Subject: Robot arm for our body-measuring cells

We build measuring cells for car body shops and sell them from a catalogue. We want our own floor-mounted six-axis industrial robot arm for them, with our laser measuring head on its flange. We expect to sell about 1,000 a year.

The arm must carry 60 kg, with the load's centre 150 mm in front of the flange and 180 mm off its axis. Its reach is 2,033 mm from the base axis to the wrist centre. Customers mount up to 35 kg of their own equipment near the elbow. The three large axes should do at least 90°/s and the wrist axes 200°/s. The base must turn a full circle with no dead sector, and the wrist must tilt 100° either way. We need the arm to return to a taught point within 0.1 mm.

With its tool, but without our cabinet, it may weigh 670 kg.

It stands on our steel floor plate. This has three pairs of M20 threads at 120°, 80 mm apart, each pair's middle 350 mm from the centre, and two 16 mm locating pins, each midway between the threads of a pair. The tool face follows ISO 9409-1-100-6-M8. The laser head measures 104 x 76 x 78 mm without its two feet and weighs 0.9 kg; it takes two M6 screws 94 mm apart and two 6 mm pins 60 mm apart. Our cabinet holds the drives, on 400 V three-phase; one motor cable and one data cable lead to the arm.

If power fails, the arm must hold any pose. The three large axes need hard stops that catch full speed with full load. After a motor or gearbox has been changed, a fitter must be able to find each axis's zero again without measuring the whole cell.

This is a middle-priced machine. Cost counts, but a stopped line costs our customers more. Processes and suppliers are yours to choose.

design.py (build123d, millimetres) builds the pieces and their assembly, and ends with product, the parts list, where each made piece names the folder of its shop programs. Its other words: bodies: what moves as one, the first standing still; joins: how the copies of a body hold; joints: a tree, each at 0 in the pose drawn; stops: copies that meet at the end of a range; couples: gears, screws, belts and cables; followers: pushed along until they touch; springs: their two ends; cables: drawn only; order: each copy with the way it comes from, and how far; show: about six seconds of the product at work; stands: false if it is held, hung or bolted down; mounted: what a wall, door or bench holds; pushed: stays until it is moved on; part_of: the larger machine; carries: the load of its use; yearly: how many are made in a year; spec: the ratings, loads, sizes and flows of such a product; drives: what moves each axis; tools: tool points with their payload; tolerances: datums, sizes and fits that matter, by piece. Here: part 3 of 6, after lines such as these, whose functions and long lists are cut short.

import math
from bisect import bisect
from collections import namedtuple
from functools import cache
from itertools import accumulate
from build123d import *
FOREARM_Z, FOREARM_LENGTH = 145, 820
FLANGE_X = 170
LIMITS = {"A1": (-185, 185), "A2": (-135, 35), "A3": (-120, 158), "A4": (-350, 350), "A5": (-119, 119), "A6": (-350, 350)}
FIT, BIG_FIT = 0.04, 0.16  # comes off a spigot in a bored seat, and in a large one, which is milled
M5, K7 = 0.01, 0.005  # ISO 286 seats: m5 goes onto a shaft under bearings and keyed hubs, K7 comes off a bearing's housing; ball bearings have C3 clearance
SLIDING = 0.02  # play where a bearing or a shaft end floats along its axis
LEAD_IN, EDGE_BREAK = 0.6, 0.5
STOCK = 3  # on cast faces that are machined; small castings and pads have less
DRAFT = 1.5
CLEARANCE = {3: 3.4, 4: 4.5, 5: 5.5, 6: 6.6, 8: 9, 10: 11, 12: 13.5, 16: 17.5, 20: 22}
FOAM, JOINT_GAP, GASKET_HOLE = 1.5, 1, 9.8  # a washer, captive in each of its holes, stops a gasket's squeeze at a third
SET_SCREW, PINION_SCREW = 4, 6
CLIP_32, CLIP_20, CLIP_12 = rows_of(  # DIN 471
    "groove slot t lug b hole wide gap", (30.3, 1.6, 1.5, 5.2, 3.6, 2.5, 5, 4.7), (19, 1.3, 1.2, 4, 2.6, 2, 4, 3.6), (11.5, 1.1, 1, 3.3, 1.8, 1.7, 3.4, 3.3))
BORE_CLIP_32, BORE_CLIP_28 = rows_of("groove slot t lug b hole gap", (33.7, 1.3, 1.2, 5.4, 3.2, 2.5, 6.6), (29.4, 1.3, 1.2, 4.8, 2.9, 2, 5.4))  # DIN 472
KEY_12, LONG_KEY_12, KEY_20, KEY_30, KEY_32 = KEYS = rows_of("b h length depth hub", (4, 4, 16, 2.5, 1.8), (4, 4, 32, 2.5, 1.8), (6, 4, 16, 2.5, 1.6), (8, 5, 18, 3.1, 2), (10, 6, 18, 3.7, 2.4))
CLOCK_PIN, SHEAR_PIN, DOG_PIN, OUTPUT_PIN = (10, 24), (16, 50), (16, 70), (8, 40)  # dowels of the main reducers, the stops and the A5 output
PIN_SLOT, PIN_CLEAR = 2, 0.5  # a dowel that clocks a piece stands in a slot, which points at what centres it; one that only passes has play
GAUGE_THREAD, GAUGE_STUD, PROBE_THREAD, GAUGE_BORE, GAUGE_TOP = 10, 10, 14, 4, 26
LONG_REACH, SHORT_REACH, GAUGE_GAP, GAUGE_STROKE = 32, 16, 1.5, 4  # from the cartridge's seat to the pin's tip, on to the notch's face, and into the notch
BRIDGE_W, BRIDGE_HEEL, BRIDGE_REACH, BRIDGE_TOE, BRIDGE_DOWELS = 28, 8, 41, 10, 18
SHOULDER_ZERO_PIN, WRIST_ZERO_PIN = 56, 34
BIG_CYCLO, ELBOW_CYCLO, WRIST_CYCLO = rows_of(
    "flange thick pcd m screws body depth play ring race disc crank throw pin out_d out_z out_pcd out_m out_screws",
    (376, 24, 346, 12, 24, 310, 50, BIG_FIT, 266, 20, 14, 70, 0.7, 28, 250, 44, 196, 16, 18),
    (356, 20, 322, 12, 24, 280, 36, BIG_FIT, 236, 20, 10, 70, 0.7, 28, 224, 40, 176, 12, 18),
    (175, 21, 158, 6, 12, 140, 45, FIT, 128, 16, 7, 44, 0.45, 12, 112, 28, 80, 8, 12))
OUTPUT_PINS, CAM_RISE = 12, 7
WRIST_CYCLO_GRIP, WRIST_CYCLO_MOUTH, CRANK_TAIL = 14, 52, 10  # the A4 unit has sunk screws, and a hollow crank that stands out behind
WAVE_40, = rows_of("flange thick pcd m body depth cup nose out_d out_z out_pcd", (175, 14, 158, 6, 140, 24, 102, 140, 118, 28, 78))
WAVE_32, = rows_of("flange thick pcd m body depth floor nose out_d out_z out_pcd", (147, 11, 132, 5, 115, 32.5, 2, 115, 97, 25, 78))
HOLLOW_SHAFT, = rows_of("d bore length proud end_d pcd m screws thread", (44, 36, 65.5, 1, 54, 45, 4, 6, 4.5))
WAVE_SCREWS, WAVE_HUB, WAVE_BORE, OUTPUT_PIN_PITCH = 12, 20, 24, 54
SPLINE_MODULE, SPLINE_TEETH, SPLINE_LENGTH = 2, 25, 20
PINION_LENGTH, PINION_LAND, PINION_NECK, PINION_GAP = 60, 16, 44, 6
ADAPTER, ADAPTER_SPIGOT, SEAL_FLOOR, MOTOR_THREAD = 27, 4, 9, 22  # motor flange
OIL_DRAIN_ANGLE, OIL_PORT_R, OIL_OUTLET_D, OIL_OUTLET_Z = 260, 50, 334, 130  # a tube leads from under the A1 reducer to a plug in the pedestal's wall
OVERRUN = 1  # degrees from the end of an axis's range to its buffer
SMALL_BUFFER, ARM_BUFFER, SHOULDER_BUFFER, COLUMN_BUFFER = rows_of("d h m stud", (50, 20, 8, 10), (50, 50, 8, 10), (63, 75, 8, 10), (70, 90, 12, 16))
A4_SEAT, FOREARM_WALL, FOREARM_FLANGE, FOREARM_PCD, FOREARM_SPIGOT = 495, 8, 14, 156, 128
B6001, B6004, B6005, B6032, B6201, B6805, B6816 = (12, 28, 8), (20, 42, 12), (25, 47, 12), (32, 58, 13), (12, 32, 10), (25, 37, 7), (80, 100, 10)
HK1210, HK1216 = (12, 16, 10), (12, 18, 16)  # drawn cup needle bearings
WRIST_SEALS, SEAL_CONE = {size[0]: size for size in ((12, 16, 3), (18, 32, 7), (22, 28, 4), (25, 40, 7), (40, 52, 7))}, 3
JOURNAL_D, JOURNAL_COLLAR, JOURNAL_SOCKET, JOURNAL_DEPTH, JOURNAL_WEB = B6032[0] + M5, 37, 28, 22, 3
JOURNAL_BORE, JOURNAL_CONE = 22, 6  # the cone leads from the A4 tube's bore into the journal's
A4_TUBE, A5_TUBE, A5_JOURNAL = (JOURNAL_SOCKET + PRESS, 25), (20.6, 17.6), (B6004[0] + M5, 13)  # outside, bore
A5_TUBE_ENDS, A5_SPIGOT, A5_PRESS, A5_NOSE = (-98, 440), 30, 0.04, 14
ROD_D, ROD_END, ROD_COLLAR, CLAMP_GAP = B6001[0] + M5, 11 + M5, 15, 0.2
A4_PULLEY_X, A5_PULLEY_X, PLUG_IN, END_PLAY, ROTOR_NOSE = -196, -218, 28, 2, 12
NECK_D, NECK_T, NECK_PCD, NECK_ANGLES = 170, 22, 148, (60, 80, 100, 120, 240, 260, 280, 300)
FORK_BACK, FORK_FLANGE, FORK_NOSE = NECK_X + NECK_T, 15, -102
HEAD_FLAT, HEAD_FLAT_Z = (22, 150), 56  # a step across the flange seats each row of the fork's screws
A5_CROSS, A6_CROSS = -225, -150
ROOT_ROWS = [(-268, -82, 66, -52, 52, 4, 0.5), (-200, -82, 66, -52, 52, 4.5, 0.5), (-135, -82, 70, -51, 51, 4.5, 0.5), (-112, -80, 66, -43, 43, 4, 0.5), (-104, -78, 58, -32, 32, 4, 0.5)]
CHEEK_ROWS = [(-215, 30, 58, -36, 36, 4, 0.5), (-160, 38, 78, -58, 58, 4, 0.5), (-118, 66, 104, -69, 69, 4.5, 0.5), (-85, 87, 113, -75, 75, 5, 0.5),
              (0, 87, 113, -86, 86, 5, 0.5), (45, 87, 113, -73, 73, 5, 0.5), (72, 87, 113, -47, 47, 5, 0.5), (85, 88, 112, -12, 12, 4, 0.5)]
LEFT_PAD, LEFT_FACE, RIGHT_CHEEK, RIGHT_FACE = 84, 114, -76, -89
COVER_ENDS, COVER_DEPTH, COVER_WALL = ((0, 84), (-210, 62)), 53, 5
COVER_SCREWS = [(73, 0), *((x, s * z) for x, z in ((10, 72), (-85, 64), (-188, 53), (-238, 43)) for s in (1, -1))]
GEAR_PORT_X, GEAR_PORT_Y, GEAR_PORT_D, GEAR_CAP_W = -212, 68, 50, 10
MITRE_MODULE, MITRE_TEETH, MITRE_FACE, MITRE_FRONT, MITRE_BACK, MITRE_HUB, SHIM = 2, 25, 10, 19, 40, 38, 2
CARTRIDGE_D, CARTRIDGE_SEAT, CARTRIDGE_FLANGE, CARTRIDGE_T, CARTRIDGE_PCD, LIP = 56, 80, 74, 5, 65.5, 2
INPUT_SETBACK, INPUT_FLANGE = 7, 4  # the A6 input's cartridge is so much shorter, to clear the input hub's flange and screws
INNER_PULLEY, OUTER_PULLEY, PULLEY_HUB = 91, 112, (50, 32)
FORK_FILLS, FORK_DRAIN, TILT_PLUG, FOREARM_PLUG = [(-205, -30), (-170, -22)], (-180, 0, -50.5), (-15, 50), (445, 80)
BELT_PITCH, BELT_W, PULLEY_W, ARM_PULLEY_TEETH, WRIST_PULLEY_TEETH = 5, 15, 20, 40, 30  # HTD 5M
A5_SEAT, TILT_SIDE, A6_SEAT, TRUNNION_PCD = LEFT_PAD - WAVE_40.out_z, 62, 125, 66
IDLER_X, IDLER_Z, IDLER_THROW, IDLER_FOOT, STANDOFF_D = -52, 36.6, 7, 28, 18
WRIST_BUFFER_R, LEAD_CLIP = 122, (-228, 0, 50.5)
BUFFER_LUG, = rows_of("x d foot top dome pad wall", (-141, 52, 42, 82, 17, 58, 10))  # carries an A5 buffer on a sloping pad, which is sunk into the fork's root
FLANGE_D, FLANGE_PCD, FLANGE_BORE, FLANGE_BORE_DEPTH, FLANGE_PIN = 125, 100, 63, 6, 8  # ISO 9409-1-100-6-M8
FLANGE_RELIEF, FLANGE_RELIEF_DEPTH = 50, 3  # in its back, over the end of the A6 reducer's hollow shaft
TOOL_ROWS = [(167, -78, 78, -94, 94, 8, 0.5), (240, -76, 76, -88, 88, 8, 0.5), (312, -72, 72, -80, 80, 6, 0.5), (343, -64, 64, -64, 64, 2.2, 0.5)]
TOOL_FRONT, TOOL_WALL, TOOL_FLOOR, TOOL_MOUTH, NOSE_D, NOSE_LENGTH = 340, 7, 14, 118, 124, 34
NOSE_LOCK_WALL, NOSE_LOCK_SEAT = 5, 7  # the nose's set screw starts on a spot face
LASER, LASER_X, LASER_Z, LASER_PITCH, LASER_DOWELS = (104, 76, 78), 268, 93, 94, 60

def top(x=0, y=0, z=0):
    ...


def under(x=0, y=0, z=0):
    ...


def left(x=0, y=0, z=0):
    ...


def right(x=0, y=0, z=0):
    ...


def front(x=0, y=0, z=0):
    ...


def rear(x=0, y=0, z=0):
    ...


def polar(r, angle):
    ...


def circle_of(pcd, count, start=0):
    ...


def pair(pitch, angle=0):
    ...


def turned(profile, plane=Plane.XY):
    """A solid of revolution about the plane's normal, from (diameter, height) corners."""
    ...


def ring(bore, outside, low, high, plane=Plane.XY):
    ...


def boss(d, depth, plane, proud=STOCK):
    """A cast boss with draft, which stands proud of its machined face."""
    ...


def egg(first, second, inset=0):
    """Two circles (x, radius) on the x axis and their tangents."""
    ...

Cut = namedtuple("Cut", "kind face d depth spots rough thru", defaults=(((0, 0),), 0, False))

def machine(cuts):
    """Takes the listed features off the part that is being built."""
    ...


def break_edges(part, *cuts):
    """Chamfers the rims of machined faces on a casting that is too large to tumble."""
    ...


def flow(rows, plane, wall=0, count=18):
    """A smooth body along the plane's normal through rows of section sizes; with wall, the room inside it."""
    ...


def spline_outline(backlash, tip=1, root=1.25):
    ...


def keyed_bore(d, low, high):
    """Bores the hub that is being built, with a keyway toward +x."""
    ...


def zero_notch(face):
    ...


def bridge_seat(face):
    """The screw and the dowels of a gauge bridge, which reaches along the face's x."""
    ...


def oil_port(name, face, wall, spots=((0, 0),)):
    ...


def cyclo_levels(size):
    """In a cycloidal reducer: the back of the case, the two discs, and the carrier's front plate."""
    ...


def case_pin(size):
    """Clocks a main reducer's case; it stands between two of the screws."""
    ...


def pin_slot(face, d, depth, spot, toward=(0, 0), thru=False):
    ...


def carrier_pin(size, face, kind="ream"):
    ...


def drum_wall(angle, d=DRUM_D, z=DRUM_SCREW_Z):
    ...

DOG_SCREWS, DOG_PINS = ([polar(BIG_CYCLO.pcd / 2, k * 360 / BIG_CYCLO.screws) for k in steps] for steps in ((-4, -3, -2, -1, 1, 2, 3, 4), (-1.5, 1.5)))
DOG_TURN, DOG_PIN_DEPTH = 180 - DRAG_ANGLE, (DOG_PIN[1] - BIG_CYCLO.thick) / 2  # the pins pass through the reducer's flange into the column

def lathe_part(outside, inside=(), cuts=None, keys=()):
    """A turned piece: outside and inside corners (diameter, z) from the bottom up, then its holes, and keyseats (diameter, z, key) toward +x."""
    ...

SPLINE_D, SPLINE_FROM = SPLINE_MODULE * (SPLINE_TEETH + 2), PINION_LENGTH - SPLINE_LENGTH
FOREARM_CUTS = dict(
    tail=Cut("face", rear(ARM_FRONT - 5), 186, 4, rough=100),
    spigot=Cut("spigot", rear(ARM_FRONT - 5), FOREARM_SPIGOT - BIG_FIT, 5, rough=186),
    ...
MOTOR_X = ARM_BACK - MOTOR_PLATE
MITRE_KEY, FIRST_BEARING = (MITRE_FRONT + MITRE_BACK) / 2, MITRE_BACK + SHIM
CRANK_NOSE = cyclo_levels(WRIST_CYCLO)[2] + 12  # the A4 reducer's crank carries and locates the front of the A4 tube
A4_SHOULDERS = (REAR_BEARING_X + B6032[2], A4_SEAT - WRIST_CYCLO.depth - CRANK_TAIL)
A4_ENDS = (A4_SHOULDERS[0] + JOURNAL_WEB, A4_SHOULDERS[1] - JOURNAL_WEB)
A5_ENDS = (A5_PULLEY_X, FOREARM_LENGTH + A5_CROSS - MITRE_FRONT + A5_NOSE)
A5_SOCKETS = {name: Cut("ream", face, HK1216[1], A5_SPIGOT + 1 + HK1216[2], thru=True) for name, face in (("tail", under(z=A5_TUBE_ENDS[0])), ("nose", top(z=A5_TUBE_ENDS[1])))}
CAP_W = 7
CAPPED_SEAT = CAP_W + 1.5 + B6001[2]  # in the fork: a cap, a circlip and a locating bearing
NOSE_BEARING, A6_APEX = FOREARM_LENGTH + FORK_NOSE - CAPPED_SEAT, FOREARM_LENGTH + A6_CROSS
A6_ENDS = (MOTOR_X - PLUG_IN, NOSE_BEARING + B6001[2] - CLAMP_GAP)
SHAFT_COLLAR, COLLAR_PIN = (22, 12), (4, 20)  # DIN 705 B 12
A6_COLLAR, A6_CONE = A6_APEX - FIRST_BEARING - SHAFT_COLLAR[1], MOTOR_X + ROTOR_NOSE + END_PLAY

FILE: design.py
A6_ROD = dict(
    outside=[(ROD_END - 0.4, A6_ENDS[0]), (ROD_END, A6_ENDS[0] + 1), (ROD_END, A6_CONE), (ROD_D, A6_CONE + 2), (ROD_D, A6_ENDS[1] - 1), (ROD_D - 0.4, A6_ENDS[1])],
    cuts=dict(end=Cut("tap", top(z=A6_ENDS[1]), 5, 13), pin=Cut("ream", left(0, ROD_D / 2 + 0.5, A6_COLLAR + SHAFT_COLLAR[1] / 2), COLLAR_PIN[0], ROD_D + 2, thru=True)),
    keys=[(ROD_END, MOTOR_X + (ROTOR_NOSE - PLUG_IN) / 2, LONG_KEY_12), (ROD_D, A6_APEX - MITRE_KEY, KEY_12)])
# Two circlips shut the cheek's bearing, a spacer and the A5 wave generator in on the pivot shaft
CHEEK_BEARING = CAPPED_SEAT - B6001[2] - LEFT_FACE
PIVOT_ENDS = (CHEEK_BEARING - 4, OUTER_PULLEY + PULLEY_W)
A5_HUB = WAVE_40.depth - A5_SEAT - WAVE_HUB
PIVOT_GROOVES = [CHEEK_BEARING - CLIP_12.slot, A5_HUB + WAVE_HUB]
PIVOT_ROD = dict(
    outside=[(ROD_D - 0.4, PIVOT_ENDS[0]), (ROD_D, PIVOT_ENDS[0] + 1), (ROD_D, OUTER_PULLEY - 1), (ROD_END, OUTER_PULLEY), (ROD_END, PIVOT_ENDS[1] - 1), (ROD_END - 0.4, PIVOT_ENDS[1])],
    keys=[(ROD_D, A5_HUB + WAVE_HUB / 2, KEY_12), (ROD_END, OUTER_PULLEY + PULLEY_W / 2, KEY_12)])


def grooved(outside, d, clip, starts):
    """Adds circlip grooves to a turned outline where it is d across."""
    grooves = [corner for z in starts for corner in ((d, z), (clip.groove, z), (clip.groove, z + clip.slot), (d, z + clip.slot))]
    return sorted(outside + grooves, key=lambda corner: corner[1])


def shaft_outline(d, ends, collar=(), low_d=None):
    """A shaft with a lead-in at each end, and perhaps the corners of a collar, below which it may have another diameter."""
    (low, high), low_d = ends, low_d or d
    middle = [(low_d, collar[0][1]), *collar, (d, collar[-1][1])] if collar else []
    return [(low_d - 0.4, low), (low_d, low + 1), *middle, (d, high - 1), (d - 0.4, high)]


def make_a4_drive_tube():
    return lathe_part(shaft_outline(A4_TUBE[0], A4_ENDS), [(A4_TUBE[1], z) for z in A4_ENDS])


def counterbores(bore, end, *steps):
    """Inside corners of seats (diameter, depth) in a piece's high end, the deepest first."""
    corners = []
    for d, depth in steps:
        corners, bore = [*corners, (bore, end - depth), (d, end - depth)], d
    return [*corners, (bore, end - 0.4), (bore + 0.8, end)]


def journal(length, hub, collar, *seats):
    """Is pressed onto an end of the A4 tube; z = 0 is its shoulder, and collar lists the corners up to there."""
    mouth = -JOURNAL_WEB - JOURNAL_DEPTH
    return dict(outside=[(collar[0][0], mouth), *collar, (JOURNAL_D, 0), (JOURNAL_D, length - 0.5), (JOURNAL_D - 1, length)],
                inside=[(JOURNAL_SOCKET + 1, mouth), (JOURNAL_SOCKET, mouth + 0.5), (JOURNAL_SOCKET, -JOURNAL_WEB), (A4_TUBE[1], -JOURNAL_WEB),
                        (JOURNAL_BORE, JOURNAL_CONE - JOURNAL_WEB), *counterbores(JOURNAL_BORE, length, *seats)],
                keys=[(JOURNAL_D, hub, KEY_32)])


REAR_REACH, CRANK_LENGTH = A4_SHOULDERS[0] - A4_PULLEY_X - B6004[2] - 1, A4_SEAT + CRANK_NOSE - A4_SHOULDERS[1]
REAR_JOURNAL, REAR_GROOVES = journal(REAR_REACH, REAR_REACH - 10, [(JOURNAL_COLLAR, -1), (JOURNAL_COLLAR - 0.8, 0)]), [B6032[2]]
FRONT_REACH, FRONT_GROOVES = CRANK_LENGTH + 8, [CRANK_LENGTH]
FRONT_JOURNAL = journal(FRONT_REACH, CRANK_LENGTH / 2, [(WRIST_SEALS[40][0], -SEAL_CONE), (JOURNAL_COLLAR, 0)], (WRIST_SEALS[22][0] + 2, 14), WRIST_SEALS[22][1:])


def a5_journal(length, hub, *seats, track=None):
    """Is pressed into an end of the A5 tube, behind a needle bearing for the A6 shaft; z = 0 is the tube's end. track: from and to of a collar for a seal."""
    (d, bore), spigot = A5_JOURNAL, HK1216[1] + A5_PRESS
    collar = [(d, track[0] - SEAL_CONE), *((WRIST_SEALS[22][0], z) for z in track), (d, track[1])] if track else []
    return dict(outside=[(spigot - 0.6, -A5_SPIGOT), (spigot, 1.5 - A5_SPIGOT), (spigot, 0), (d, 0), *collar, (d, length - 1), (d - 0.4, length)],
                inside=[(bore, -A5_SPIGOT), *counterbores(bore, length, *seats)], keys=[(d, length - hub, KEY_20)])


NECK_BEARING = FOREARM_LENGTH + FORK_BACK + 3 - B6004[2]
NOSE_TRACK = (A4_SHOULDERS[1] + FRONT_REACH - 8 - A5_TUBE_ENDS[1], NECK_BEARING - A5_TUBE_ENDS[1])
TAIL_JOURNAL = a5_journal(A5_TUBE_ENDS[0] - A5_ENDS[0], PULLEY_W / 2)
NOSE_JOURNAL = a5_journal(A5_ENDS[1] - A5_TUBE_ENDS[1], A5_NOSE + MITRE_KEY - MITRE_FRONT, (HK1210[1], HK1210[2] + 0.5 + WRIST_SEALS[12][2]), track=NOSE_TRACK)


def make_rear_journal():
    return lathe_part(**REAR_JOURNAL | {"outside": grooved(REAR_JOURNAL["outside"], JOURNAL_D, CLIP_32, REAR_GROOVES)})


def make_front_journal():
    return lathe_part(**FRONT_JOURNAL | {"outside": grooved(FRONT_JOURNAL["outside"], JOURNAL_D, CLIP_32, FRONT_GROOVES)})

def make_a5_drive_tube():
    return lathe_part(*([(d, z) for z in A5_TUBE_ENDS] for d in A5_TUBE), A5_SOCKETS)


def make_tail_journal():
    return lathe_part(**TAIL_JOURNAL)


def make_nose_journal():
    return lathe_part(**NOSE_JOURNAL)


def make_a6_drive_shaft():
    return lathe_part(**A6_ROD)


def make_pivot_shaft():
    return lathe_part(**PIVOT_ROD | {"outside": grooved(PIVOT_ROD["outside"], ROD_D, CLIP_12, PIVOT_GROOVES)})


CARTRIDGE_END = CARTRIDGE_SEAT + CARTRIDGE_T
HOLLOW_ENDS = (WAVE_32.out_z + HOLLOW_SHAFT.proud - HOLLOW_SHAFT.length, WAVE_32.out_z + HOLLOW_SHAFT.proud)
INPUT_SEAT, INPUT_FACE = CARTRIDGE_SEAT - INPUT_SETBACK, A6_SEAT + HOLLOW_ENDS[0]
A6_HUB = INPUT_FACE - INPUT_FLANGE
CARTRIDGE_ENDS = {INNER_PULLEY: CARTRIDGE_END, OUTER_PULLEY: OUTER_PULLEY - 2, A6_HUB: INPUT_SEAT + CARTRIDGE_T}  # each has its outer bearing next to its pulley or hub
SECOND_BEARING = {pulley: end - LIP - B6201[2] for pulley, end in CARTRIDGE_ENDS.items()}


def cross_shaft(pulley):
    track, shoulder = WRIST_SEALS[18][0], SECOND_BEARING[pulley]
    return dict(outside=shaft_outline(ROD_D, (MITRE_FRONT, pulley + PULLEY_W), [(track, FIRST_BEARING + B6201[2]), (track, shoulder - SEAL_CONE), (track - 2, shoulder)]),
                keys=[(ROD_D, MITRE_KEY, KEY_12), (ROD_D, pulley + PULLEY_W / 2, KEY_12)])


def pulley_shaft(pulley):
    """Plugs into a wrist motor's hollow shaft."""
    return dict(outside=shaft_outline(ROD_D, (MOTOR_X - PLUG_IN, pulley + PULLEY_W), [(ROD_COLLAR, MOTOR_X + ROTOR_NOSE), (ROD_COLLAR, pulley)], ROD_END),
                keys=[(ROD_END, MOTOR_X - PLUG_IN / 2, KEY_12), (ROD_D, pulley + PULLEY_W / 2, KEY_12)])


# The A6 input shaft is located at its outer bearing; its keyed and greased end floats in the hub on the reducer's hollow shaft
INPUT_BORE, INPUT_END, INPUT_GROOVES = B6201[0], A6_HUB + WAVE_HUB, [SECOND_BEARING[A6_HUB] + B6201[2]]
INPUT_SHAFT = dict(
    outside=[*cross_shaft(A6_HUB)["outside"][:-2], (ROD_D, A6_HUB - 2), (INPUT_BORE - FIT, A6_HUB - 1), (INPUT_BORE - FIT, INPUT_END - LEAD_IN), (INPUT_BORE - 2 * LEAD_IN, INPUT_END)],
    keys=[(ROD_D, MITRE_KEY, KEY_12), (INPUT_BORE - FIT, A6_HUB + WAVE_HUB / 2, KEY_12)])
HUB_SCREWS = circle_of(HOLLOW_SHAFT.pcd, HOLLOW_SHAFT.screws)
INPUT_HUB = dict(
    outside=[(HOLLOW_SHAFT.end_d - 2 * EDGE_BREAK, A6_HUB), (HOLLOW_SHAFT.end_d, A6_HUB + EDGE_BREAK), (HOLLOW_SHAFT.end_d, INPUT_FACE),
             (HOLLOW_SHAFT.bore - FIT, INPUT_FACE), (HOLLOW_SHAFT.bore - FIT, INPUT_END - LEAD_IN), (HOLLOW_SHAFT.bore - 2 * LEAD_IN, INPUT_END)],
    inside=[(INPUT_BORE + 2 * LEAD_IN, A6_HUB), (INPUT_BORE, A6_HUB + LEAD_IN), (INPUT_BORE, INPUT_END)],
    cuts=dict(screws=Cut("drill", under(z=A6_HUB), CLEARANCE[HOLLOW_SHAFT.m], INPUT_FLANGE, HUB_SCREWS)))


def make_a6_input_shaft():
    return lathe_part(**INPUT_SHAFT | {"outside": grooved(INPUT_SHAFT["outside"], ROD_D, CLIP_12, INPUT_GROOVES)})


def make_input_hub():
    with BuildPart() as hub:
        add(lathe_part(**INPUT_HUB))
        keyed_bore(INPUT_BORE, A6_HUB, INPUT_END)
    return hub.part


def make_short_cross_shaft():
    return lathe_part(**cross_shaft(INNER_PULLEY))


def make_long_cross_shaft():
    return lathe_part(**cross_shaft(OUTER_PULLEY))


def make_a4_pulley_shaft():
    return lathe_part(**pulley_shaft(A4_PULLEY_X))


def make_a5_pulley_shaft():
    return lathe_part(**pulley_shaft(A5_PULLEY_X))


def bearing_bore(d, end):
    """A bore for two bearings, open toward the mitre. The outer one locates the shaft, between the lip and a circlip."""
    return [(d + 1, FIRST_BEARING), (d, FIRST_BEARING + 0.5), (d, end - LIP), (d - 3, end - LIP), (d - 3, end)]


SPIGOT = [(CARTRIDGE_D - 2, FIRST_BEARING), (CARTRIDGE_D - FIT, FIRST_BEARING + 1)]


def flanged_cartridge(seat):
    end = seat + CARTRIDGE_T
    return dict(outside=[*SPIGOT, (CARTRIDGE_D - FIT, seat), (CARTRIDGE_FLANGE, seat), (CARTRIDGE_FLANGE, end)],
                inside=bearing_bore(B6201[1] - K7, end),
                cuts=dict(screws=Cut("drill", top(z=end), CLEARANCE[4], CARTRIDGE_T, circle_of(CARTRIDGE_PCD, 4, 45))))


CARTRIDGE, INPUT_CARTRIDGE = flanged_cartridge(CARTRIDGE_SEAT), flanged_cartridge(INPUT_SEAT)
LONG_CARTRIDGE = CARTRIDGE | dict(outside=[*CARTRIDGE["outside"], *[(B6201[1] + 12, z) for z in (CARTRIDGE_END, CARTRIDGE_ENDS[OUTER_PULLEY])]], inside=bearing_bore(B6201[1] - K7, CARTRIDGE_ENDS[OUTER_PULLEY]))
TRUNNION_D, TRUNNION_HEADS, TRUNNION_BORE = B6816[0] + 2 * M5, TILT_SIDE + 21, 37
# The pivot sleeve's two bearings stand against shoulders that face apart, with its seal between them; the outer one bears the pull of both belts
SLEEVE_SHOULDERS, SLEEVE_SEAL, SLEEVE_BEARING = (FIRST_BEARING + B6004[2], -RIGHT_FACE), 62, -RIGHT_FACE - B6005[2]
TRUNNION = dict(
    outside=[*SPIGOT, (CARTRIDGE_D - FIT, TILT_SIDE), (B6816[0] + 5, TILT_SIDE), (B6816[0] + 5, -RIGHT_FACE - B6816[2]), (TRUNNION_D, -RIGHT_FACE - B6816[2]),
             (TRUNNION_D, -RIGHT_FACE - 0.5), (B6816[0] - 1, -RIGHT_FACE)],
    inside=[(B6004[1] + 1, FIRST_BEARING), (B6004[1] - K7, FIRST_BEARING + 0.5), (B6004[1] - K7, SLEEVE_SHOULDERS[0]), (TRUNNION_BORE, SLEEVE_SHOULDERS[0]),
            *counterbores(TRUNNION_BORE, SLEEVE_BEARING, (WRIST_SEALS[25][1], SLEEVE_BEARING - SLEEVE_SEAL)), (B6005[1] - K7, SLEEVE_BEARING), *counterbores(B6005[1] - K7, -RIGHT_FACE)],
    cuts=dict(heads=Cut("spot", top(z=TRUNNION_HEADS), 9.5, 6, circle_of(TRUNNION_PCD, 6, 30)), screws=Cut("drill", top(z=TRUNNION_HEADS), CLEARANCE[5], 21, circle_of(TRUNNION_PCD, 6, 30))))
SLEEVE_NOSE, SLEEVE_GROOVE, SLEEVE_END = MITRE_FRONT - 4, MITRE_FRONT - CLIP_20.slot, INNER_PULLEY + PULLEY_W
SLEEVE_D, SLEEVE_SEAT, SLEEVE_HEAD = B6004[0] + M5, B6005[0] + M5, 30 + M5
SLEEVE_TRACK = WRIST_SEALS[25][0] - 0.1  # the outer bearing passes it untouched
SEAL_TRACKS = (18, 22, SLEEVE_TRACK, 40)  # lands of these diameters are hardened to 55 HRC; the two rods of 12 are hard as sold
SLEEVE = dict(
    outside=[(19, SLEEVE_NOSE), (SLEEVE_D, SLEEVE_NOSE + 0.5), (SLEEVE_D, SLEEVE_SHOULDERS[0]), (SLEEVE_TRACK - 2, SLEEVE_SHOULDERS[0]), (SLEEVE_TRACK, SLEEVE_SHOULDERS[0] + SEAL_CONE),
             (SLEEVE_TRACK, SLEEVE_BEARING - 1), (SLEEVE_SEAT, SLEEVE_BEARING), (SLEEVE_SEAT, SLEEVE_SHOULDERS[1]), (SLEEVE_HEAD, SLEEVE_SHOULDERS[1]), (SLEEVE_HEAD, SLEEVE_END - 0.5), (SLEEVE_HEAD - 1, SLEEVE_END)],
    inside=[(13, SLEEVE_NOSE), *counterbores(13, SLEEVE_END, (WRIST_SEALS[12][1], HK1216[2] + 0.5 + WRIST_SEALS[12][2]), HK1216[1:])],
    keys=[(SLEEVE_D, MITRE_KEY, KEY_20), (SLEEVE_HEAD, INNER_PULLEY + PULLEY_W / 2, KEY_30)])
MITRE_SPACER = (20.2, 25, MITRE_BACK, A5_CROSS - FORK_BACK - 3)  # bore, outside, from, to
PIVOT_SPACER = (12.2, 15.5, CHEEK_BEARING + B6001[2], A5_HUB)
NOSE_SPACER = (12.2, 15.5, A6_APEX - MITRE_FRONT, NOSE_BEARING)
IDLER_STANDOFF = (CLEARANCE[6], STANDOFF_D, 0, OUTER_PULLEY - INNER_PULLEY)
# Pressed into the left cheek, in line with its bearing, it centres the A5 reducer by the output's bore; z = 0 is their joint
CENTRING_NOSE = 10
CENTRING_SLEEVE = dict(outside=[(WAVE_BORE - 1, -CENTRING_NOSE), (WAVE_BORE - SLIDING, 1.5 - CENTRING_NOSE), (WAVE_BORE - SLIDING, 0.5), (WAVE_BORE + A5_PRESS, 1.5), (WAVE_BORE + A5_PRESS, 13)],
                       inside=[(18, -CENTRING_NOSE), (18, 13)])


def clipped_cartridge(sizes, pulley):
    return lathe_part(**sizes | {"inside": grooved(sizes["inside"], B6201[1] - K7, BORE_CLIP_32, [SECOND_BEARING[pulley] - BORE_CLIP_32.slot])})


def make_bearing_cartridge():
    return clipped_cartridge(CARTRIDGE, INNER_PULLEY)


def make_input_cartridge():
    return clipped_cartridge(INPUT_CARTRIDGE, A6_HUB)


def make_long_cartridge():
    return clipped_cartridge(LONG_CARTRIDGE, OUTER_PULLEY)


def make_centring_sleeve():
    return lathe_part(**CENTRING_SLEEVE)


def make_trunnion():
    return lathe_part(**TRUNNION)


def make_pivot_sleeve():
    return lathe_part(**SLEEVE | {"outside": grooved(SLEEVE["outside"], SLEEVE_D, CLIP_20, [SLEEVE_GROOVE])})


def make_mitre_spacer():
    return plain_ring(*MITRE_SPACER)


def make_pivot_spacer():
    return plain_ring(*PIVOT_SPACER)


def make_nose_spacer():
    return plain_ring(*NOSE_SPACER)


IDLER_SEAT, IDLER_D = INNER_PULLEY + RIGHT_FACE + PULLEY_W / 2 - B6805[2], B6805[0] + M5
IDLER_END = IDLER_SEAT + 2 * B6805[2]
IDLER_POST = dict(outside=[(IDLER_FOOT, 0), (IDLER_FOOT, IDLER_SEAT), (IDLER_D, IDLER_SEAT), (IDLER_D, IDLER_END - 0.5), (IDLER_D - 1, IDLER_END)],
                  cuts=dict(screw=Cut("drill", top(-IDLER_THROW, 0, IDLER_END), CLEARANCE[6], IDLER_END), spanner=Cut("drill", top(5, 0, IDLER_END), 3, 6, pair(12, 90))))


def make_idler_post():
    """An eccentric: a pin spanner turns it about its screw, to tension a wrist belt."""
    return lathe_part(**IDLER_POST)


def make_idler_standoff():
    return plain_ring(*IDLER_STANDOFF)


# ================================================================ Wrist housings, their sizes
FORK_SCREWS, FORK_DOWEL = [polar(NECK_PCD / 2, a) for a in NECK_ANGLES], [polar(NECK_PCD / 2, 0)]
NECK_PILOT, NECK_GRIP, NECK_SCREWS = 122, 17, circle_of(WRIST_CYCLO.out_pcd, WRIST_CYCLO.out_screws, 15)
NECK = dict(
    outside=[(NECK_D - 2, -2), (NECK_D, -1), (NECK_D, NECK_T), (NECK_PILOT - BIG_FIT, NECK_T), (NECK_PILOT - BIG_FIT, NECK_T + 2.5), (NECK_PILOT - 1, NECK_T + 3)],
    inside=[(WRIST_CYCLO.out_d + 1, -2), (WRIST_CYCLO.out_d, -1.5), (WRIST_CYCLO.out_d, 0), (36, 0), (36, NECK_T + 3 - B6004[2]), (B6004[1] - K7, NECK_T + 3 - B6004[2]), (B6004[1] - K7, NECK_T + 2.5), (B6004[1] + 1, NECK_T + 3)],
    cuts=dict(heads=Cut("spot", top(z=NECK_GRIP), 14, NECK_T + 3 - NECK_GRIP, NECK_SCREWS), screws=Cut("drill", top(z=NECK_GRIP), CLEARANCE[WRIST_CYCLO.out_m], NECK_GRIP, NECK_SCREWS),
              fork=Cut("tap", top(z=NECK_T), 8, 17, FORK_SCREWS), dowel=Cut("ream", top(z=NECK_T), 6, 12, FORK_DOWEL), keepers=Cut("tap", top(z=NECK_T + 3), 6, 12, pair(B6004[1] + 13)),
              notch=zero_notch(front(NECK_D / 2, 0, BRIDGE_REACH - BRIDGE_HEEL - WRIST_CYCLO.out_z))))


def make_wrist_neck():
    return lathe_part(**NECK)


def clip_groove(face):
    """For the circlip that keeps a capped seat's bearing on its shoulder."""
    return Cut("recess", face.offset(B6001[2] + BORE_CLIP_28.slot - CAPPED_SEAT), BORE_CLIP_28.groove, BORE_CLIP_28.slot, rough=B6001[1])


CROSS_SHAFTS = [(A5_CROSS, 0), (A6_CROSS, 0)]
A5_NOTCH = 22  # above the reducer's seat
A5_GAUGE = Cut("tap", left(-WAVE_40.pcd / 2, A5_SEAT + A5_NOTCH + GAUGE_GAP + LONG_REACH), GAUGE_THREAD, 26, thru=True)
# Each A5 buffer faces the rim of the A6 reducer and its seat, which meets it squarely
UPPER_PAD, LOWER_PAD = (Plane(Rot(0, end + s * OVERRUN, 0) * side(WRIST_BUFFER_R, 0, -s * (WAVE_32.flange / 2 + SMALL_BUFFER.h)).location)
                        for end, s, side in zip(LIMITS["A5"], (-1, 1), (under, top)))
FORK_CUTS = dict(
    back=Cut("face", rear(FORK_BACK), NECK_D + 10, 4, rough=70),
    pilot=Cut("seat", rear(FORK_BACK), NECK_PILOT, 3.5, rough=70),
    dowel=Cut("ream", rear(FORK_BACK), 6, 9, FORK_DOWEL),
    upper_heads=Cut("face", top(FORK_BACK + FORK_FLANGE + HEAD_FLAT[0] / 2, 0, HEAD_FLAT_Z), HEAD_FLAT, NECK_D / 2 - HEAD_FLAT_Z + 1),
    lower_heads=Cut("face", under(FORK_BACK + FORK_FLANGE + HEAD_FLAT[0] / 2, 0, -HEAD_FLAT_Z), HEAD_FLAT, NECK_D / 2 - HEAD_FLAT_Z + 1),
    screws=Cut("drill", rear(FORK_BACK), CLEARANCE[8], FORK_FLANGE + 4, FORK_SCREWS),
    nose=Cut("face", front(FORK_NOSE), 48, 4),
    nose_seat=Cut("seat", front(FORK_NOSE), B6001[1] - K7, CAPPED_SEAT),
    nose_groove=clip_groove(front(FORK_NOSE)),
    nose_bore=Cut("drill", front(FORK_NOSE), 24, 24),
    belt_face=Cut("face", right(-95, RIGHT_FACE), (370, 180), 6),
    cartridge_faces=Cut("face", right(y=-CARTRIDGE_SEAT), CARTRIDGE_FLANGE + 4, -RIGHT_FACE - CARTRIDGE_SEAT, CROSS_SHAFTS),
    cartridges=Cut("seat", right(y=-CARTRIDGE_SEAT), CARTRIDGE_D, 42, CROSS_SHAFTS),
    cartridge_screws=Cut("tap", right(y=-CARTRIDGE_SEAT), 4, 9, [(x + u, v) for x, _ in CROSS_SHAFTS for u, v in circle_of(CARTRIDGE_PCD, 4, 45)]),
    pivot=Cut("seat", right(y=RIGHT_FACE), B6816[1] - K7, B6816[2], rough=B6816[1] - 6),
    pivot_bore=Cut("seat", right(y=RIGHT_FACE), B6816[1] - 5, RIGHT_CHEEK - RIGHT_FACE, thru=True),
    cover=Cut("tap", right(y=RIGHT_FACE), 5, RIGHT_CHEEK - RIGHT_FACE, COVER_SCREWS, thru=True),
    keepers=Cut("tap", right(y=RIGHT_FACE), 6, RIGHT_CHEEK - RIGHT_FACE, [polar(B6816[1] / 2 + 6.5, a) for a in (100, -100)], thru=True),
    idlers=Cut("tap", right(IDLER_X, RIGHT_FACE), 6, RIGHT_CHEEK - RIGHT_FACE, pair(2 * IDLER_Z, 90), thru=True),
    pad=Cut("face", right(y=LEFT_PAD), 93, 3),
    cheek=Cut("face", left(y=LEFT_FACE), 112, 4),
    output_heads=Cut("spot", left(y=LEFT_PAD + 20), 11, 10, circle_of(WAVE_40.out_pcd, WAVE_SCREWS, 15)),
    output=Cut("drill", left(y=LEFT_PAD + 20), CLEARANCE[6], 23, circle_of(WAVE_40.out_pcd, WAVE_SCREWS, 15)),
    cheek_seat=Cut("seat", left(y=LEFT_FACE), B6001[1] - K7, CAPPED_SEAT),
    cheek_groove=clip_groove(left(y=LEFT_FACE)),
    cheek_bore=Cut("ream", right(y=LEFT_PAD), WAVE_BORE, LEFT_FACE - LEFT_PAD - CAP_W - B6001[2], thru=True),
    output_pins=Cut("ream", left(y=LEFT_FACE), OUTPUT_PIN[0], LEFT_FACE - LEFT_PAD + 2, pair(OUTPUT_PIN_PITCH), thru=True),
    gauge_seat=Cut("spot", A5_GAUGE.face, 22, 4),
    gauge=A5_GAUGE,
    **oil_port("fill", top(z=-FORK_DRAIN[2]), 12, FORK_FILLS),
    **oil_port("drain", under(*FORK_DRAIN), 12),
    port_face=Cut("face", left(GEAR_PORT_X, GEAR_PORT_Y), GEAR_PORT_D + 18, 8),
    port=Cut("seat", left(GEAR_PORT_X, GEAR_PORT_Y), GEAR_PORT_D, 22),
    clip_pad=Cut("face", top(*LEAD_CLIP), 34, 3),
    clip=Cut("tap", top(*LEAD_CLIP), 4, 11, thru=True),
    upper_pad=Cut("face", UPPER_PAD, BUFFER_LUG.pad, 30),
    upper_buffer=Cut("tap", UPPER_PAD, SMALL_BUFFER.m, 12),
    lower_pad=Cut("face", LOWER_PAD, BUFFER_LUG.pad, 30),
    lower_buffer=Cut("tap", LOWER_PAD, SMALL_BUFFER.m, 12))


def buffer_lug(pad, crown):
    with BuildPart() as lug:
        add(boss(BUFFER_LUG.d, BUFFER_LUG.top - BUFFER_LUG.foot, crown, 0))
        fillet(lug.faces().sort_by(Axis(crown.location))[-1].edges(), BUFFER_LUG.dome)
        split(bisect_by=pad.offset(2), keep=Keep.BOTTOM)
    return lug.part


@cache
def fork_casting():
    with BuildPart() as fork:
        add(flow(ROOT_ROWS, front(), count=12))
        add(flow(CHEEK_ROWS, front(), count=24))
        extrude(right(y=RIGHT_CHEEK) * egg(*COVER_ENDS), RIGHT_CHEEK - RIGHT_FACE + STOCK, dir=(0, -1, 0))
        add(turned([(0, FORK_BACK - STOCK), (NECK_D, FORK_BACK - STOCK), (NECK_D, FORK_BACK + FORK_FLANGE + 2), (0, FORK_BACK + FORK_FLANGE + 5)], front()))
        add(ring(0, 90, LEFT_PAD - 2, 100, left()))
        add(ring(0, 102, 99, LEFT_FACE + 2, left()))
        add(ring(0, GEAR_PORT_D + 14, -20, 2, FORK_CUTS["port"].face))
        add(ring(0, 42, -12, 2, FORK_CUTS["nose"].face))
        add([buffer_lug(UPPER_PAD, top(BUFFER_LUG.x, 0, BUFFER_LUG.top)), buffer_lug(LOWER_PAD, under(BUFFER_LUG.x, 0, -BUFFER_LUG.top))])
    return fork.part


@cache
def fork_core():
    with BuildPart() as core:
        with BuildSketch(front(FORK_BACK - 90, 4)):
            RectangleRounded(92, 80, 16)
        extrude(amount=A6_CROSS + 29 - FORK_BACK + 90)
        add(ring(0, GEAR_PORT_D - 8, -30, 40, FORK_CUTS["port"].face))
        add([ring(0, BUFFER_LUG.pad + 2 * BUFFER_LUG.wall, -BUFFER_LUG.wall, SMALL_BUFFER.h, pad) for pad in (UPPER_PAD, LOWER_PAD)], mode=Mode.SUBTRACT)
    return core.part


def make_fork():
    with BuildPart() as fork:
        add(fork_casting())
        add(fork_core(), mode=Mode.SUBTRACT)
        machine(FORK_CUTS)
        break_edges(fork.part, FORK_CUTS["belt_face"], FORK_CUTS["back"])
    return fork.part


COVER_HEADS = 40
COVER_CUTS = dict(
    joint=Cut("face", under(-95), (370, 180), 3),
    heads=Cut("spot", top(z=COVER_HEADS), 10, COVER_DEPTH - COVER_HEADS + 1, COVER_SCREWS),
    screws=Cut("drill", top(z=COVER_HEADS), CLEARANCE[5], COVER_HEADS, COVER_SCREWS))


def cover_mouth(z, wall):
    with BuildSketch(top(z=z)) as plan:
        add(egg(*COVER_ENDS, wall))
        with Locations(*COVER_SCREWS):
            Circle(9, mode=Mode.SUBTRACT)
        fillet(plan.vertices().filter_by(lambda corner: any(math.dist((corner.X, corner.Y), spot) < 10 for spot in COVER_SCREWS)), 8)
    return plan.sketch


@cache
def cover_casting():
    with BuildPart() as room:
        extrude(top(z=-2) * egg(*COVER_ENDS, COVER_WALL), COVER_DEPTH + 2 - COVER_WALL, taper=2)
        fillet(room.faces().sort_by(Axis.Z)[-1].edges(), 7)
        extrude(cover_mouth(-3, COVER_WALL - 1), COVER_DEPTH, taper=2, mode=Mode.INTERSECT)
    with BuildPart() as cover:
        extrude(top(z=-2) * egg(*COVER_ENDS), COVER_DEPTH + 2, taper=2)
        fillet(cover.faces().sort_by(Axis.Z)[-1].edges(), 12)
        add(room.part, mode=Mode.SUBTRACT)
    return cover.part


def make_belt_cover():
    with BuildPart() as cover:
        add(cover_casting())
        machine(COVER_CUTS)
        break_edges(cover.part, COVER_CUTS["joint"])
    return cover.part


def make_cover_gasket():
    with BuildPart() as gasket:
        with BuildSketch():
            add(egg(*COVER_ENDS, 0.2))
            with Locations(*COVER_SCREWS):
                Circle(GASKET_HOLE / 2, mode=Mode.SUBTRACT)
        extrude(amount=FOAM)
        extrude(cover_mouth(0, COVER_WALL), FOAM, mode=Mode.SUBTRACT)
    return gasket.part


A6_BRIDGE = left(A6_SEAT - BRIDGE_HEEL - 1, FLANGE_D / 2 + GAUGE_GAP + LONG_REACH - SHORT_REACH)
TILT_CUTS = dict(
    a5_face=Cut("face", left(y=A5_SEAT), WAVE_40.flange + 3, 14, rough=126),
    a5_seat=Cut("seat", left(y=A5_SEAT), WAVE_40.body, WAVE_40.depth + 0.5, rough=110),
    a5_case=Cut("tap", left(y=A5_SEAT), 6, 13, circle_of(WAVE_40.pcd, WAVE_SCREWS, 15)),
    a5_pin=Cut("dowel", left(-WAVE_40.pcd / 2, A5_SEAT), CLOCK_PIN[0], WRIST_ZERO_PIN - A5_NOTCH),
    bridge_pad=Cut("face", A6_BRIDGE, 46, 3),
    **bridge_seat(A6_BRIDGE),
    **oil_port("fill", top(0, *TILT_PLUG), 11),
    **oil_port("drain", under(0, TILT_PLUG[0], -TILT_PLUG[1]), 11),
    side=Cut("face", right(y=-TILT_SIDE), 94, 4, rough=44),
    trunnion=Cut("seat", right(y=-TILT_SIDE), CARTRIDGE_D, 21, rough=44),
    trunnion_screws=Cut("tap", right(y=-TILT_SIDE), 5, 11, circle_of(TRUNNION_PCD, 6, 30)),
    a6_face=Cut("face", front(A6_SEAT), WAVE_32.flange + 8, 4, rough=100),
    a6_seat=Cut("seat", front(A6_SEAT), WAVE_32.body, WAVE_32.depth + 1, rough=44),
    a6_case=Cut("tap", front(A6_SEAT), 5, 11, circle_of(WAVE_32.pcd, WAVE_SCREWS, 15)),
    cartridge_face=Cut("face", front(INPUT_SEAT), CARTRIDGE_FLANGE + 2, A6_SEAT - WAVE_32.depth - INPUT_SEAT, rough=44),
    cartridge=Cut("seat", front(INPUT_SEAT), CARTRIDGE_D, 45, rough=44),
    cartridge_screws=Cut("tap", front(INPUT_SEAT), 4, 9, circle_of(CARTRIDGE_PCD, 4, 45)))


@cache
def tilt_casting():
    with BuildPart() as body:
        add(turned([(0, -TILT_SIDE - STOCK), (88, -TILT_SIDE - STOCK), (102, -50), (106, 0), (154, 26), (WAVE_40.flange, 36), (WAVE_40.flange, A5_SEAT + STOCK), (0, A5_SEAT + STOCK)], left()))
        add(turned([(0, 10), (92, 10), (118, 62), (131, 92), (133, 104), (WAVE_32.flange, 108), (WAVE_32.flange, A6_SEAT + STOCK), (0, A6_SEAT + STOCK)], front()))
        with BuildSketch(top(A6_BRIDGE.origin.X - 2, A6_BRIDGE.origin.Y - 8)):  # pad for the A6 gauge's bridge
            RectangleRounded(21, 21, 3)
        extrude(amount=BRIDGE_W / 2, both=True, taper=DRAFT)
    return body.part


@cache
def tilt_core():
    with BuildPart() as core:
        add(turned([(0, -110), (50, -108), (50, -43), (76, -43), (82, -38), (82, 28), (114, 34), (134, 34), (134, 100), (0, 102)], left()))
        add(turned([(0, 20), (50, 20), (50, 94), (109, 94), (109, 170), (0, 172)], front()))
    return core.part


def make_tilting_body():
    with BuildPart() as body:
        add(tilt_casting())
        add(tilt_core(), mode=Mode.SUBTRACT)
        machine(TILT_CUTS)
    return body.part


A6_OUT = A6_SEAT + WAVE_32.out_z
TOOL_SCREWS, TOOL_PIN = circle_of(FLANGE_PCD, 6, 30), [(FLANGE_PCD / 2, 0)]
TOOL_FLANGE = dict(
    outside=[(FLANGE_D - 2, A6_OUT - 2), (FLANGE_D, A6_OUT - 1), (FLANGE_D, FLANGE_X - 1), (FLANGE_D - 2, FLANGE_X)],
    inside=[(WAVE_32.out_d + 1, A6_OUT - 2), (WAVE_32.out_d, A6_OUT - 1.5), (WAVE_32.out_d, A6_OUT),
            (FLANGE_RELIEF, A6_OUT), (FLANGE_RELIEF, A6_OUT + FLANGE_RELIEF_DEPTH), (28, A6_OUT + FLANGE_RELIEF_DEPTH), (28, FLANGE_X - FLANGE_BORE_DEPTH),
            (FLANGE_BORE, FLANGE_X - FLANGE_BORE_DEPTH), (FLANGE_BORE, FLANGE_X - 0.5), (FLANGE_BORE + 1, FLANGE_X)],
    cuts=dict(heads=Cut("spot", top(z=A6_OUT + 11), 9.5, 9, circle_of(WAVE_32.out_pcd, WAVE_SCREWS, 15)), screws=Cut("drill", top(z=A6_OUT + 11), CLEARANCE[5], 11, circle_of(WAVE_32.out_pcd, WAVE_SCREWS, 15)),
              tool=Cut("tap", top(z=FLANGE_X), 8, 13, TOOL_SCREWS), pin=Cut("ream", top(z=FLANGE_X), FLANGE_PIN, 8, TOOL_PIN),
              notch=zero_notch(front(FLANGE_D / 2, 0, A6_BRIDGE.origin.X + BRIDGE_REACH))))


def make_tool_flange():
    return lathe_part(**TOOL_FLANGE)


# ================================================================ Measuring tool
NOSE_LOCK = Cut("tap", under(TOOL_FRONT - 6, 0, -TOOL_MOUTH / 2 - NOSE_LOCK_WALL), SET_SCREW, NOSE_LOCK_WALL + 1, thru=True)

TOOL_CUTS = dict(
    back=Cut("face", rear(FLANGE_X - 5), FLANGE_BORE + 14, 4),
    spigot=Cut("spigot", rear(FLANGE_X - 5), FLANGE_BORE - FIT, 5, rough=236),
    screws=Cut("drill", rear(FLANGE_X), CLEARANCE[8], TOOL_FLOOR + 3, TOOL_SCREWS),
    pin=pin_slot(rear(FLANGE_X), FLANGE_PIN, 9, *TOOL_PIN),
    mouth=Cut("face", front(TOOL_FRONT), 150, 4, rough=100),
    seat=Cut("seat", front(TOOL_FRONT), TOOL_MOUTH, 20, rough=100),
    heads=Cut("spot", front(FLANGE_X + TOOL_FLOOR), 16, 4, TOOL_SCREWS),
    pad=Cut("face", top(LASER_X, 0, LASER_Z), (80, 124), 4),
    laser_dowels=Cut("ream", top(LASER_X, 0, LASER_Z), 6, 9, pair(LASER_DOWELS, 90)),
    laser=Cut("tap", top(LASER_X, 0, LASER_Z), 6, 20, pair(LASER_PITCH, 90), thru=True),
    lock_seat=Cut("spot", NOSE_LOCK.face, NOSE_LOCK_SEAT, 8),
    lock=NOSE_LOCK)


@cache
def tool_casting():
    with BuildPart() as body:
        add(flow(TOOL_ROWS, front(), count=12))
        add(ring(0, FLANGE_BORE + 6, FLANGE_X - 5 - STOCK, FLANGE_X, front()))
        with BuildSketch(top(LASER_X, 0, LASER_Z - 20)):
            RectangleRounded(66, 114, 8)
        extrude(amount=22, taper=3)
    return body.part


@cache
def tool_core():
    with BuildPart() as core:
        add(flow(TOOL_ROWS, front(), TOOL_WALL, count=12))
        add(ring(0, 300, FLANGE_X + TOOL_FLOOR + 2, TOOL_FRONT - 16, front()), mode=Mode.INTERSECT)
        add(turned([(0, FLANGE_X - 50), (40, FLANGE_X - 49), (40, 300), (TOOL_MOUTH - 6, 300), (TOOL_MOUTH - 6, TOOL_FRONT + 58), (0, TOOL_FRONT + 60)], front()))
    return core.part


def make_tool_body():
    with BuildPart() as body:
        add(tool_casting())
        add(tool_core(), mode=Mode.SUBTRACT)
        machine(TOOL_CUTS)
    return body.part


TOOL_NOSE = dict(outside=[(TOOL_MOUTH - 1, -12), (TOOL_MOUTH - BIG_FIT, -10), (TOOL_MOUTH - BIG_FIT, 0), (NOSE_D, 0), (NOSE_D, NOSE_LENGTH - 5), (NOSE_D - 10, NOSE_LENGTH)],
                 cuts=dict(hollow=Cut("seat", under(z=-12), TOOL_MOUTH - 14, NOSE_LENGTH + 4)))


def make_tool_nose():
    return lathe_part(**TOOL_NOSE)


# ================================================================ Bought: cycloidal reducers. z points to the output, from the flange's seat.
def cyclo_threads(size):
    return dict(case=Cut("tap", under(z=-size.depth), 8, 18, circle_of((size.body + size.ring) / 2, 8, 22.5), thru=True),
                carrier=Cut("tap", top(z=size.out_z), size.out_m, 2 * size.out_m - 1, circle_of(size.out_pcd, size.out_screws, 180 / size.out_screws), thru=True))


def cyclo_case(size, cuts):
    back, _, plate = cyclo_levels(size)
    body, pins, lip, end = size.body - size.play, size.ring - 16, size.out_d + 0.2, size.out_z - 6
    return lathe_part(
        [(body - 2, back), (body, back + 1), (body, 0), (size.flange, 0), (size.flange, size.thick - 2), (size.flange - 4, size.thick), (body - 6, size.thick), (body - 6, end)],
        [(size.ring, back), (size.ring, back + 27), (pins, back + 27), (pins, plate - 1), (size.ring, plate - 1), (size.ring, plate + 14.2), (lip, plate + 14.2), (lip, end)], cuts)


def make_cyclo_case(size, dogged=False):
    flange = top(z=size.thick)
    if dogged:
        dog = flange.rotated((0, 0, DOG_TURN))
        pins = dict(pin=pin_slot(dog, DOG_PIN[0], size.thick, DOG_PINS[0]), passing=Cut("drill", dog, DOG_PIN[0] + PIN_CLEAR, size.thick, DOG_PINS[1:]))
    else:
        pins = dict(pin=pin_slot(flange, CLOCK_PIN[0], size.thick, *case_pin(size)))
    return cyclo_case(size, dict(screws=Cut("drill", flange, CLEARANCE[size.m], size.thick, circle_of(size.pcd, size.screws)), flange=cyclo_threads(size)["case"]) | pins)


def make_wrist_cyclo_case():
    seats, spots = top(z=WRIST_CYCLO_GRIP), FOREARM_CUTS["case"].spots
    return cyclo_case(WRIST_CYCLO, dict(heads=Cut("spot", seats, 11, WRIST_CYCLO.thick - WRIST_CYCLO_GRIP, spots), screws=Cut("drill", seats, CLEARANCE[WRIST_CYCLO.m], WRIST_CYCLO_GRIP, spots)))


# A1's carrier is the floor of its oil room: a port drains it, and a cross drilling the foot of the lower main bearing
OIL_PORT = Cut("tap", top(*polar(OIL_PORT_R, -OIL_DRAIN_ANGLE), BIG_CYCLO.out_z), 10, BIG_CYCLO.out_z - cyclo_levels(BIG_CYCLO)[2], thru=True)
OIL_WAY = Cut("drill", drum_wall(-OIL_DRAIN_ANGLE, BIG_CYCLO.out_d, cyclo_levels(BIG_CYCLO)[2] + 11), 5, BIG_CYCLO.out_d / 2 - OIL_PORT_R)
SHAFT_WAY = Cut("drill", top(z=WRIST_CYCLO.out_z), WRIST_CYCLO_MOUTH, WRIST_CYCLO.out_z - CRANK_NOSE)


def make_cyclo_carrier(size, *ways):
    back, _, plate = cyclo_levels(size)
    journal, bore, pilot = size.ring - 2 * size.race, size.crank + 0.1, size.out_d - size.play
    with BuildPart() as carrier:
        add(ring(bore, journal, back + 8, back + 26))
        add([ring(0, size.pin, back + 26, plate, top(x, y)) for x, y in circle_of(size.out_pcd, OUTPUT_PINS)])
        add(turned([(bore, plate), (journal, plate), (journal, plate + 14.1), (pilot, plate + 14.1), (pilot, size.out_z - 0.5),
                    (size.out_d - 1, size.out_z), (0, size.out_z), (0, plate + 12.2), (bore, plate + 12.2)]))
        machine(dict(enumerate(ways), link=cyclo_threads(size)["carrier"]))
        if size is not WRIST_CYCLO:
            pin = carrier_pin(size, top(z=size.out_z))
            machine(dict(pin=pin_slot(pin.face, pin.d, pin.depth, *pin.spots)))
    return carrier.part


@cache
def make_cyclo_crank(size):
    back, discs, plate = cyclo_levels(size)
    teeth = back - ADAPTER + PINION_GAP + SPLINE_FROM
    with BuildPart() as crank:
        add(ring(0, size.crank, back + 8, plate + 12))
        add(ring(0, size.crank + 8, back + 26.1, plate - 0.1))
        add([ring(0, size.crank + 2 * CAM_RISE, z, z + size.disc, top(way * size.throw)) for z, way in zip(discs, (1, -1))])
        if size is WRIST_CYCLO:
            add(ring(0, size.crank, back - CRANK_TAIL, back + 8))
            keyed_bore(B6032[0], back - CRANK_TAIL, CRANK_NOSE)
        else:
            add(ring(0, SPLINE_D + 4, back, teeth), mode=Mode.SUBTRACT)
            extrude(top(z=teeth) * spline_outline(-0.06, 1.2, 1), SPLINE_LENGTH + 1, mode=Mode.SUBTRACT)
    return crank.part


@cache
def make_cyclo_disc(size):
    """Its lobes and the case's ring pins aren't drawn"""
    with BuildPart() as disc:
        with BuildSketch():
            Circle(size.ring / 2 - 8.2 - size.throw)
            Circle(size.crank / 2 + CAM_RISE + 0.05, mode=Mode.SUBTRACT)
            with PolarLocations(size.out_pcd / 2, OUTPUT_PINS):
                Circle(size.pin / 2 + size.throw + 0.1, mode=Mode.SUBTRACT)
        extrude(amount=size.disc)
    return disc.part


@cache
def make_cyclo_bearing(size):
    return plain_ring(size.ring - 2 * size.race + 0.1, size.ring, 0, 14)


# ================================================================ Bought: strain wave reducers, laid out like the cycloidal ones
def wave_threads(size):
    return Cut("tap", top(z=size.out_z), size.m, 2 * size.m + 1, circle_of(size.out_pcd, WAVE_SCREWS, 15), thru=True)


def wave_housing(size, room, pinned=False):
    """room lists the inside corners from the back up to the output's ring."""
    body, end = size.body - FIT, size.out_z - 4
    return lathe_part(
        [(body - 1.6, -size.depth), (body, 0.8 - size.depth), (body, 0), (size.flange, 0), (size.flange, size.thick), (size.nose, size.thick), (size.nose, end)],
        [*room, (size.out_d + 0.2, room[-1][1]), (size.out_d + 0.2, end)],
        dict(screws=Cut("drill", top(z=size.thick), CLEARANCE[size.m], size.thick, circle_of(size.pcd, WAVE_SCREWS, 15)))
        | (dict(pin=pin_slot(top(z=size.thick), CLOCK_PIN[0], size.thick, (-size.pcd / 2, 0))) if pinned else {}))


@cache
def make_wave_housing(size, pinned=False):
    teeth = 18 - size.depth
    return wave_housing(size, [(size.cup + 0.6, -size.depth), (size.cup + 0.6, teeth), (size.cup + 8, teeth), (size.cup + 8, 8)], pinned)


@cache
def make_wave_output(size, pinned=False):
    """The flexspline cup on the inner ring of the crossed roller bearing."""
    return lathe_part([(size.cup, 1 - size.depth), (size.cup, 8.2), (size.out_d - FIT, 8.2), (size.out_d - FIT, size.out_z - 0.6), (size.out_d - 1.2, size.out_z)],
                      [(size.cup - 2, 1 - size.depth), (size.cup - 2, 8.2), (WAVE_BORE, 8.2), (WAVE_BORE, size.out_z)],
                      dict(load=wave_threads(size)) | {spot: pin_slot(top(z=size.out_z), OUTPUT_PIN[0], 12, spot) for spot in pair(OUTPUT_PIN_PITCH) if pinned})


def make_wave_generator(size, bore):
    back, hub = -size.depth, bore + 14
    with BuildPart() as generator:
        add(turned([(0, back), (hub, back), (hub, back + 2), (size.cup - 2.2, back + 2), (size.cup - 2.2, back + 16), (hub, back + 16), (hub, back + WAVE_HUB), (0, back + WAVE_HUB)]))
        keyed_bore(bore, back, back + WAVE_HUB)
    return generator.part


HOLLOW_THREADS = Cut("tap", under(z=HOLLOW_ENDS[0]), HOLLOW_SHAFT.m, HOLLOW_SHAFT.thread, HUB_SCREWS, thru=True)


def make_hollow_wave_housing(size, shaft):
    """The unit is closed: its splines, rollers, input bearings and seals aren't drawn"""
    return wave_housing(size, [(shaft.d + 0.2, -size.depth), (shaft.d + 0.2, size.floor)])


def make_hollow_wave_output(size, shaft):
    back = size.floor + 0.3
    return lathe_part([(size.out_d - FIT, back), (size.out_d - FIT, size.out_z - LEAD_IN), (size.out_d - 2 * LEAD_IN, size.out_z)],
                      [(shaft.d + 0.2, back), (shaft.d + 0.2, size.out_z)], dict(load=wave_threads(size)))


def make_hollow_wave_generator(size, shaft):
    """The hollow input shaft, which runs in the unit's own bearings."""
    (low, high), shoulder = HOLLOW_ENDS, -size.depth - 0.4
    return lathe_part([(shaft.end_d, low), (shaft.end_d, shoulder), (shaft.d, shoulder), (shaft.d, high - EDGE_BREAK), (shaft.d - 2 * EDGE_BREAK, high)],
                      [(shaft.bore + 2 * EDGE_BREAK, low), (shaft.bore, low + EDGE_BREAK), (shaft.bore, high)], dict(hub=HOLLOW_THREADS))
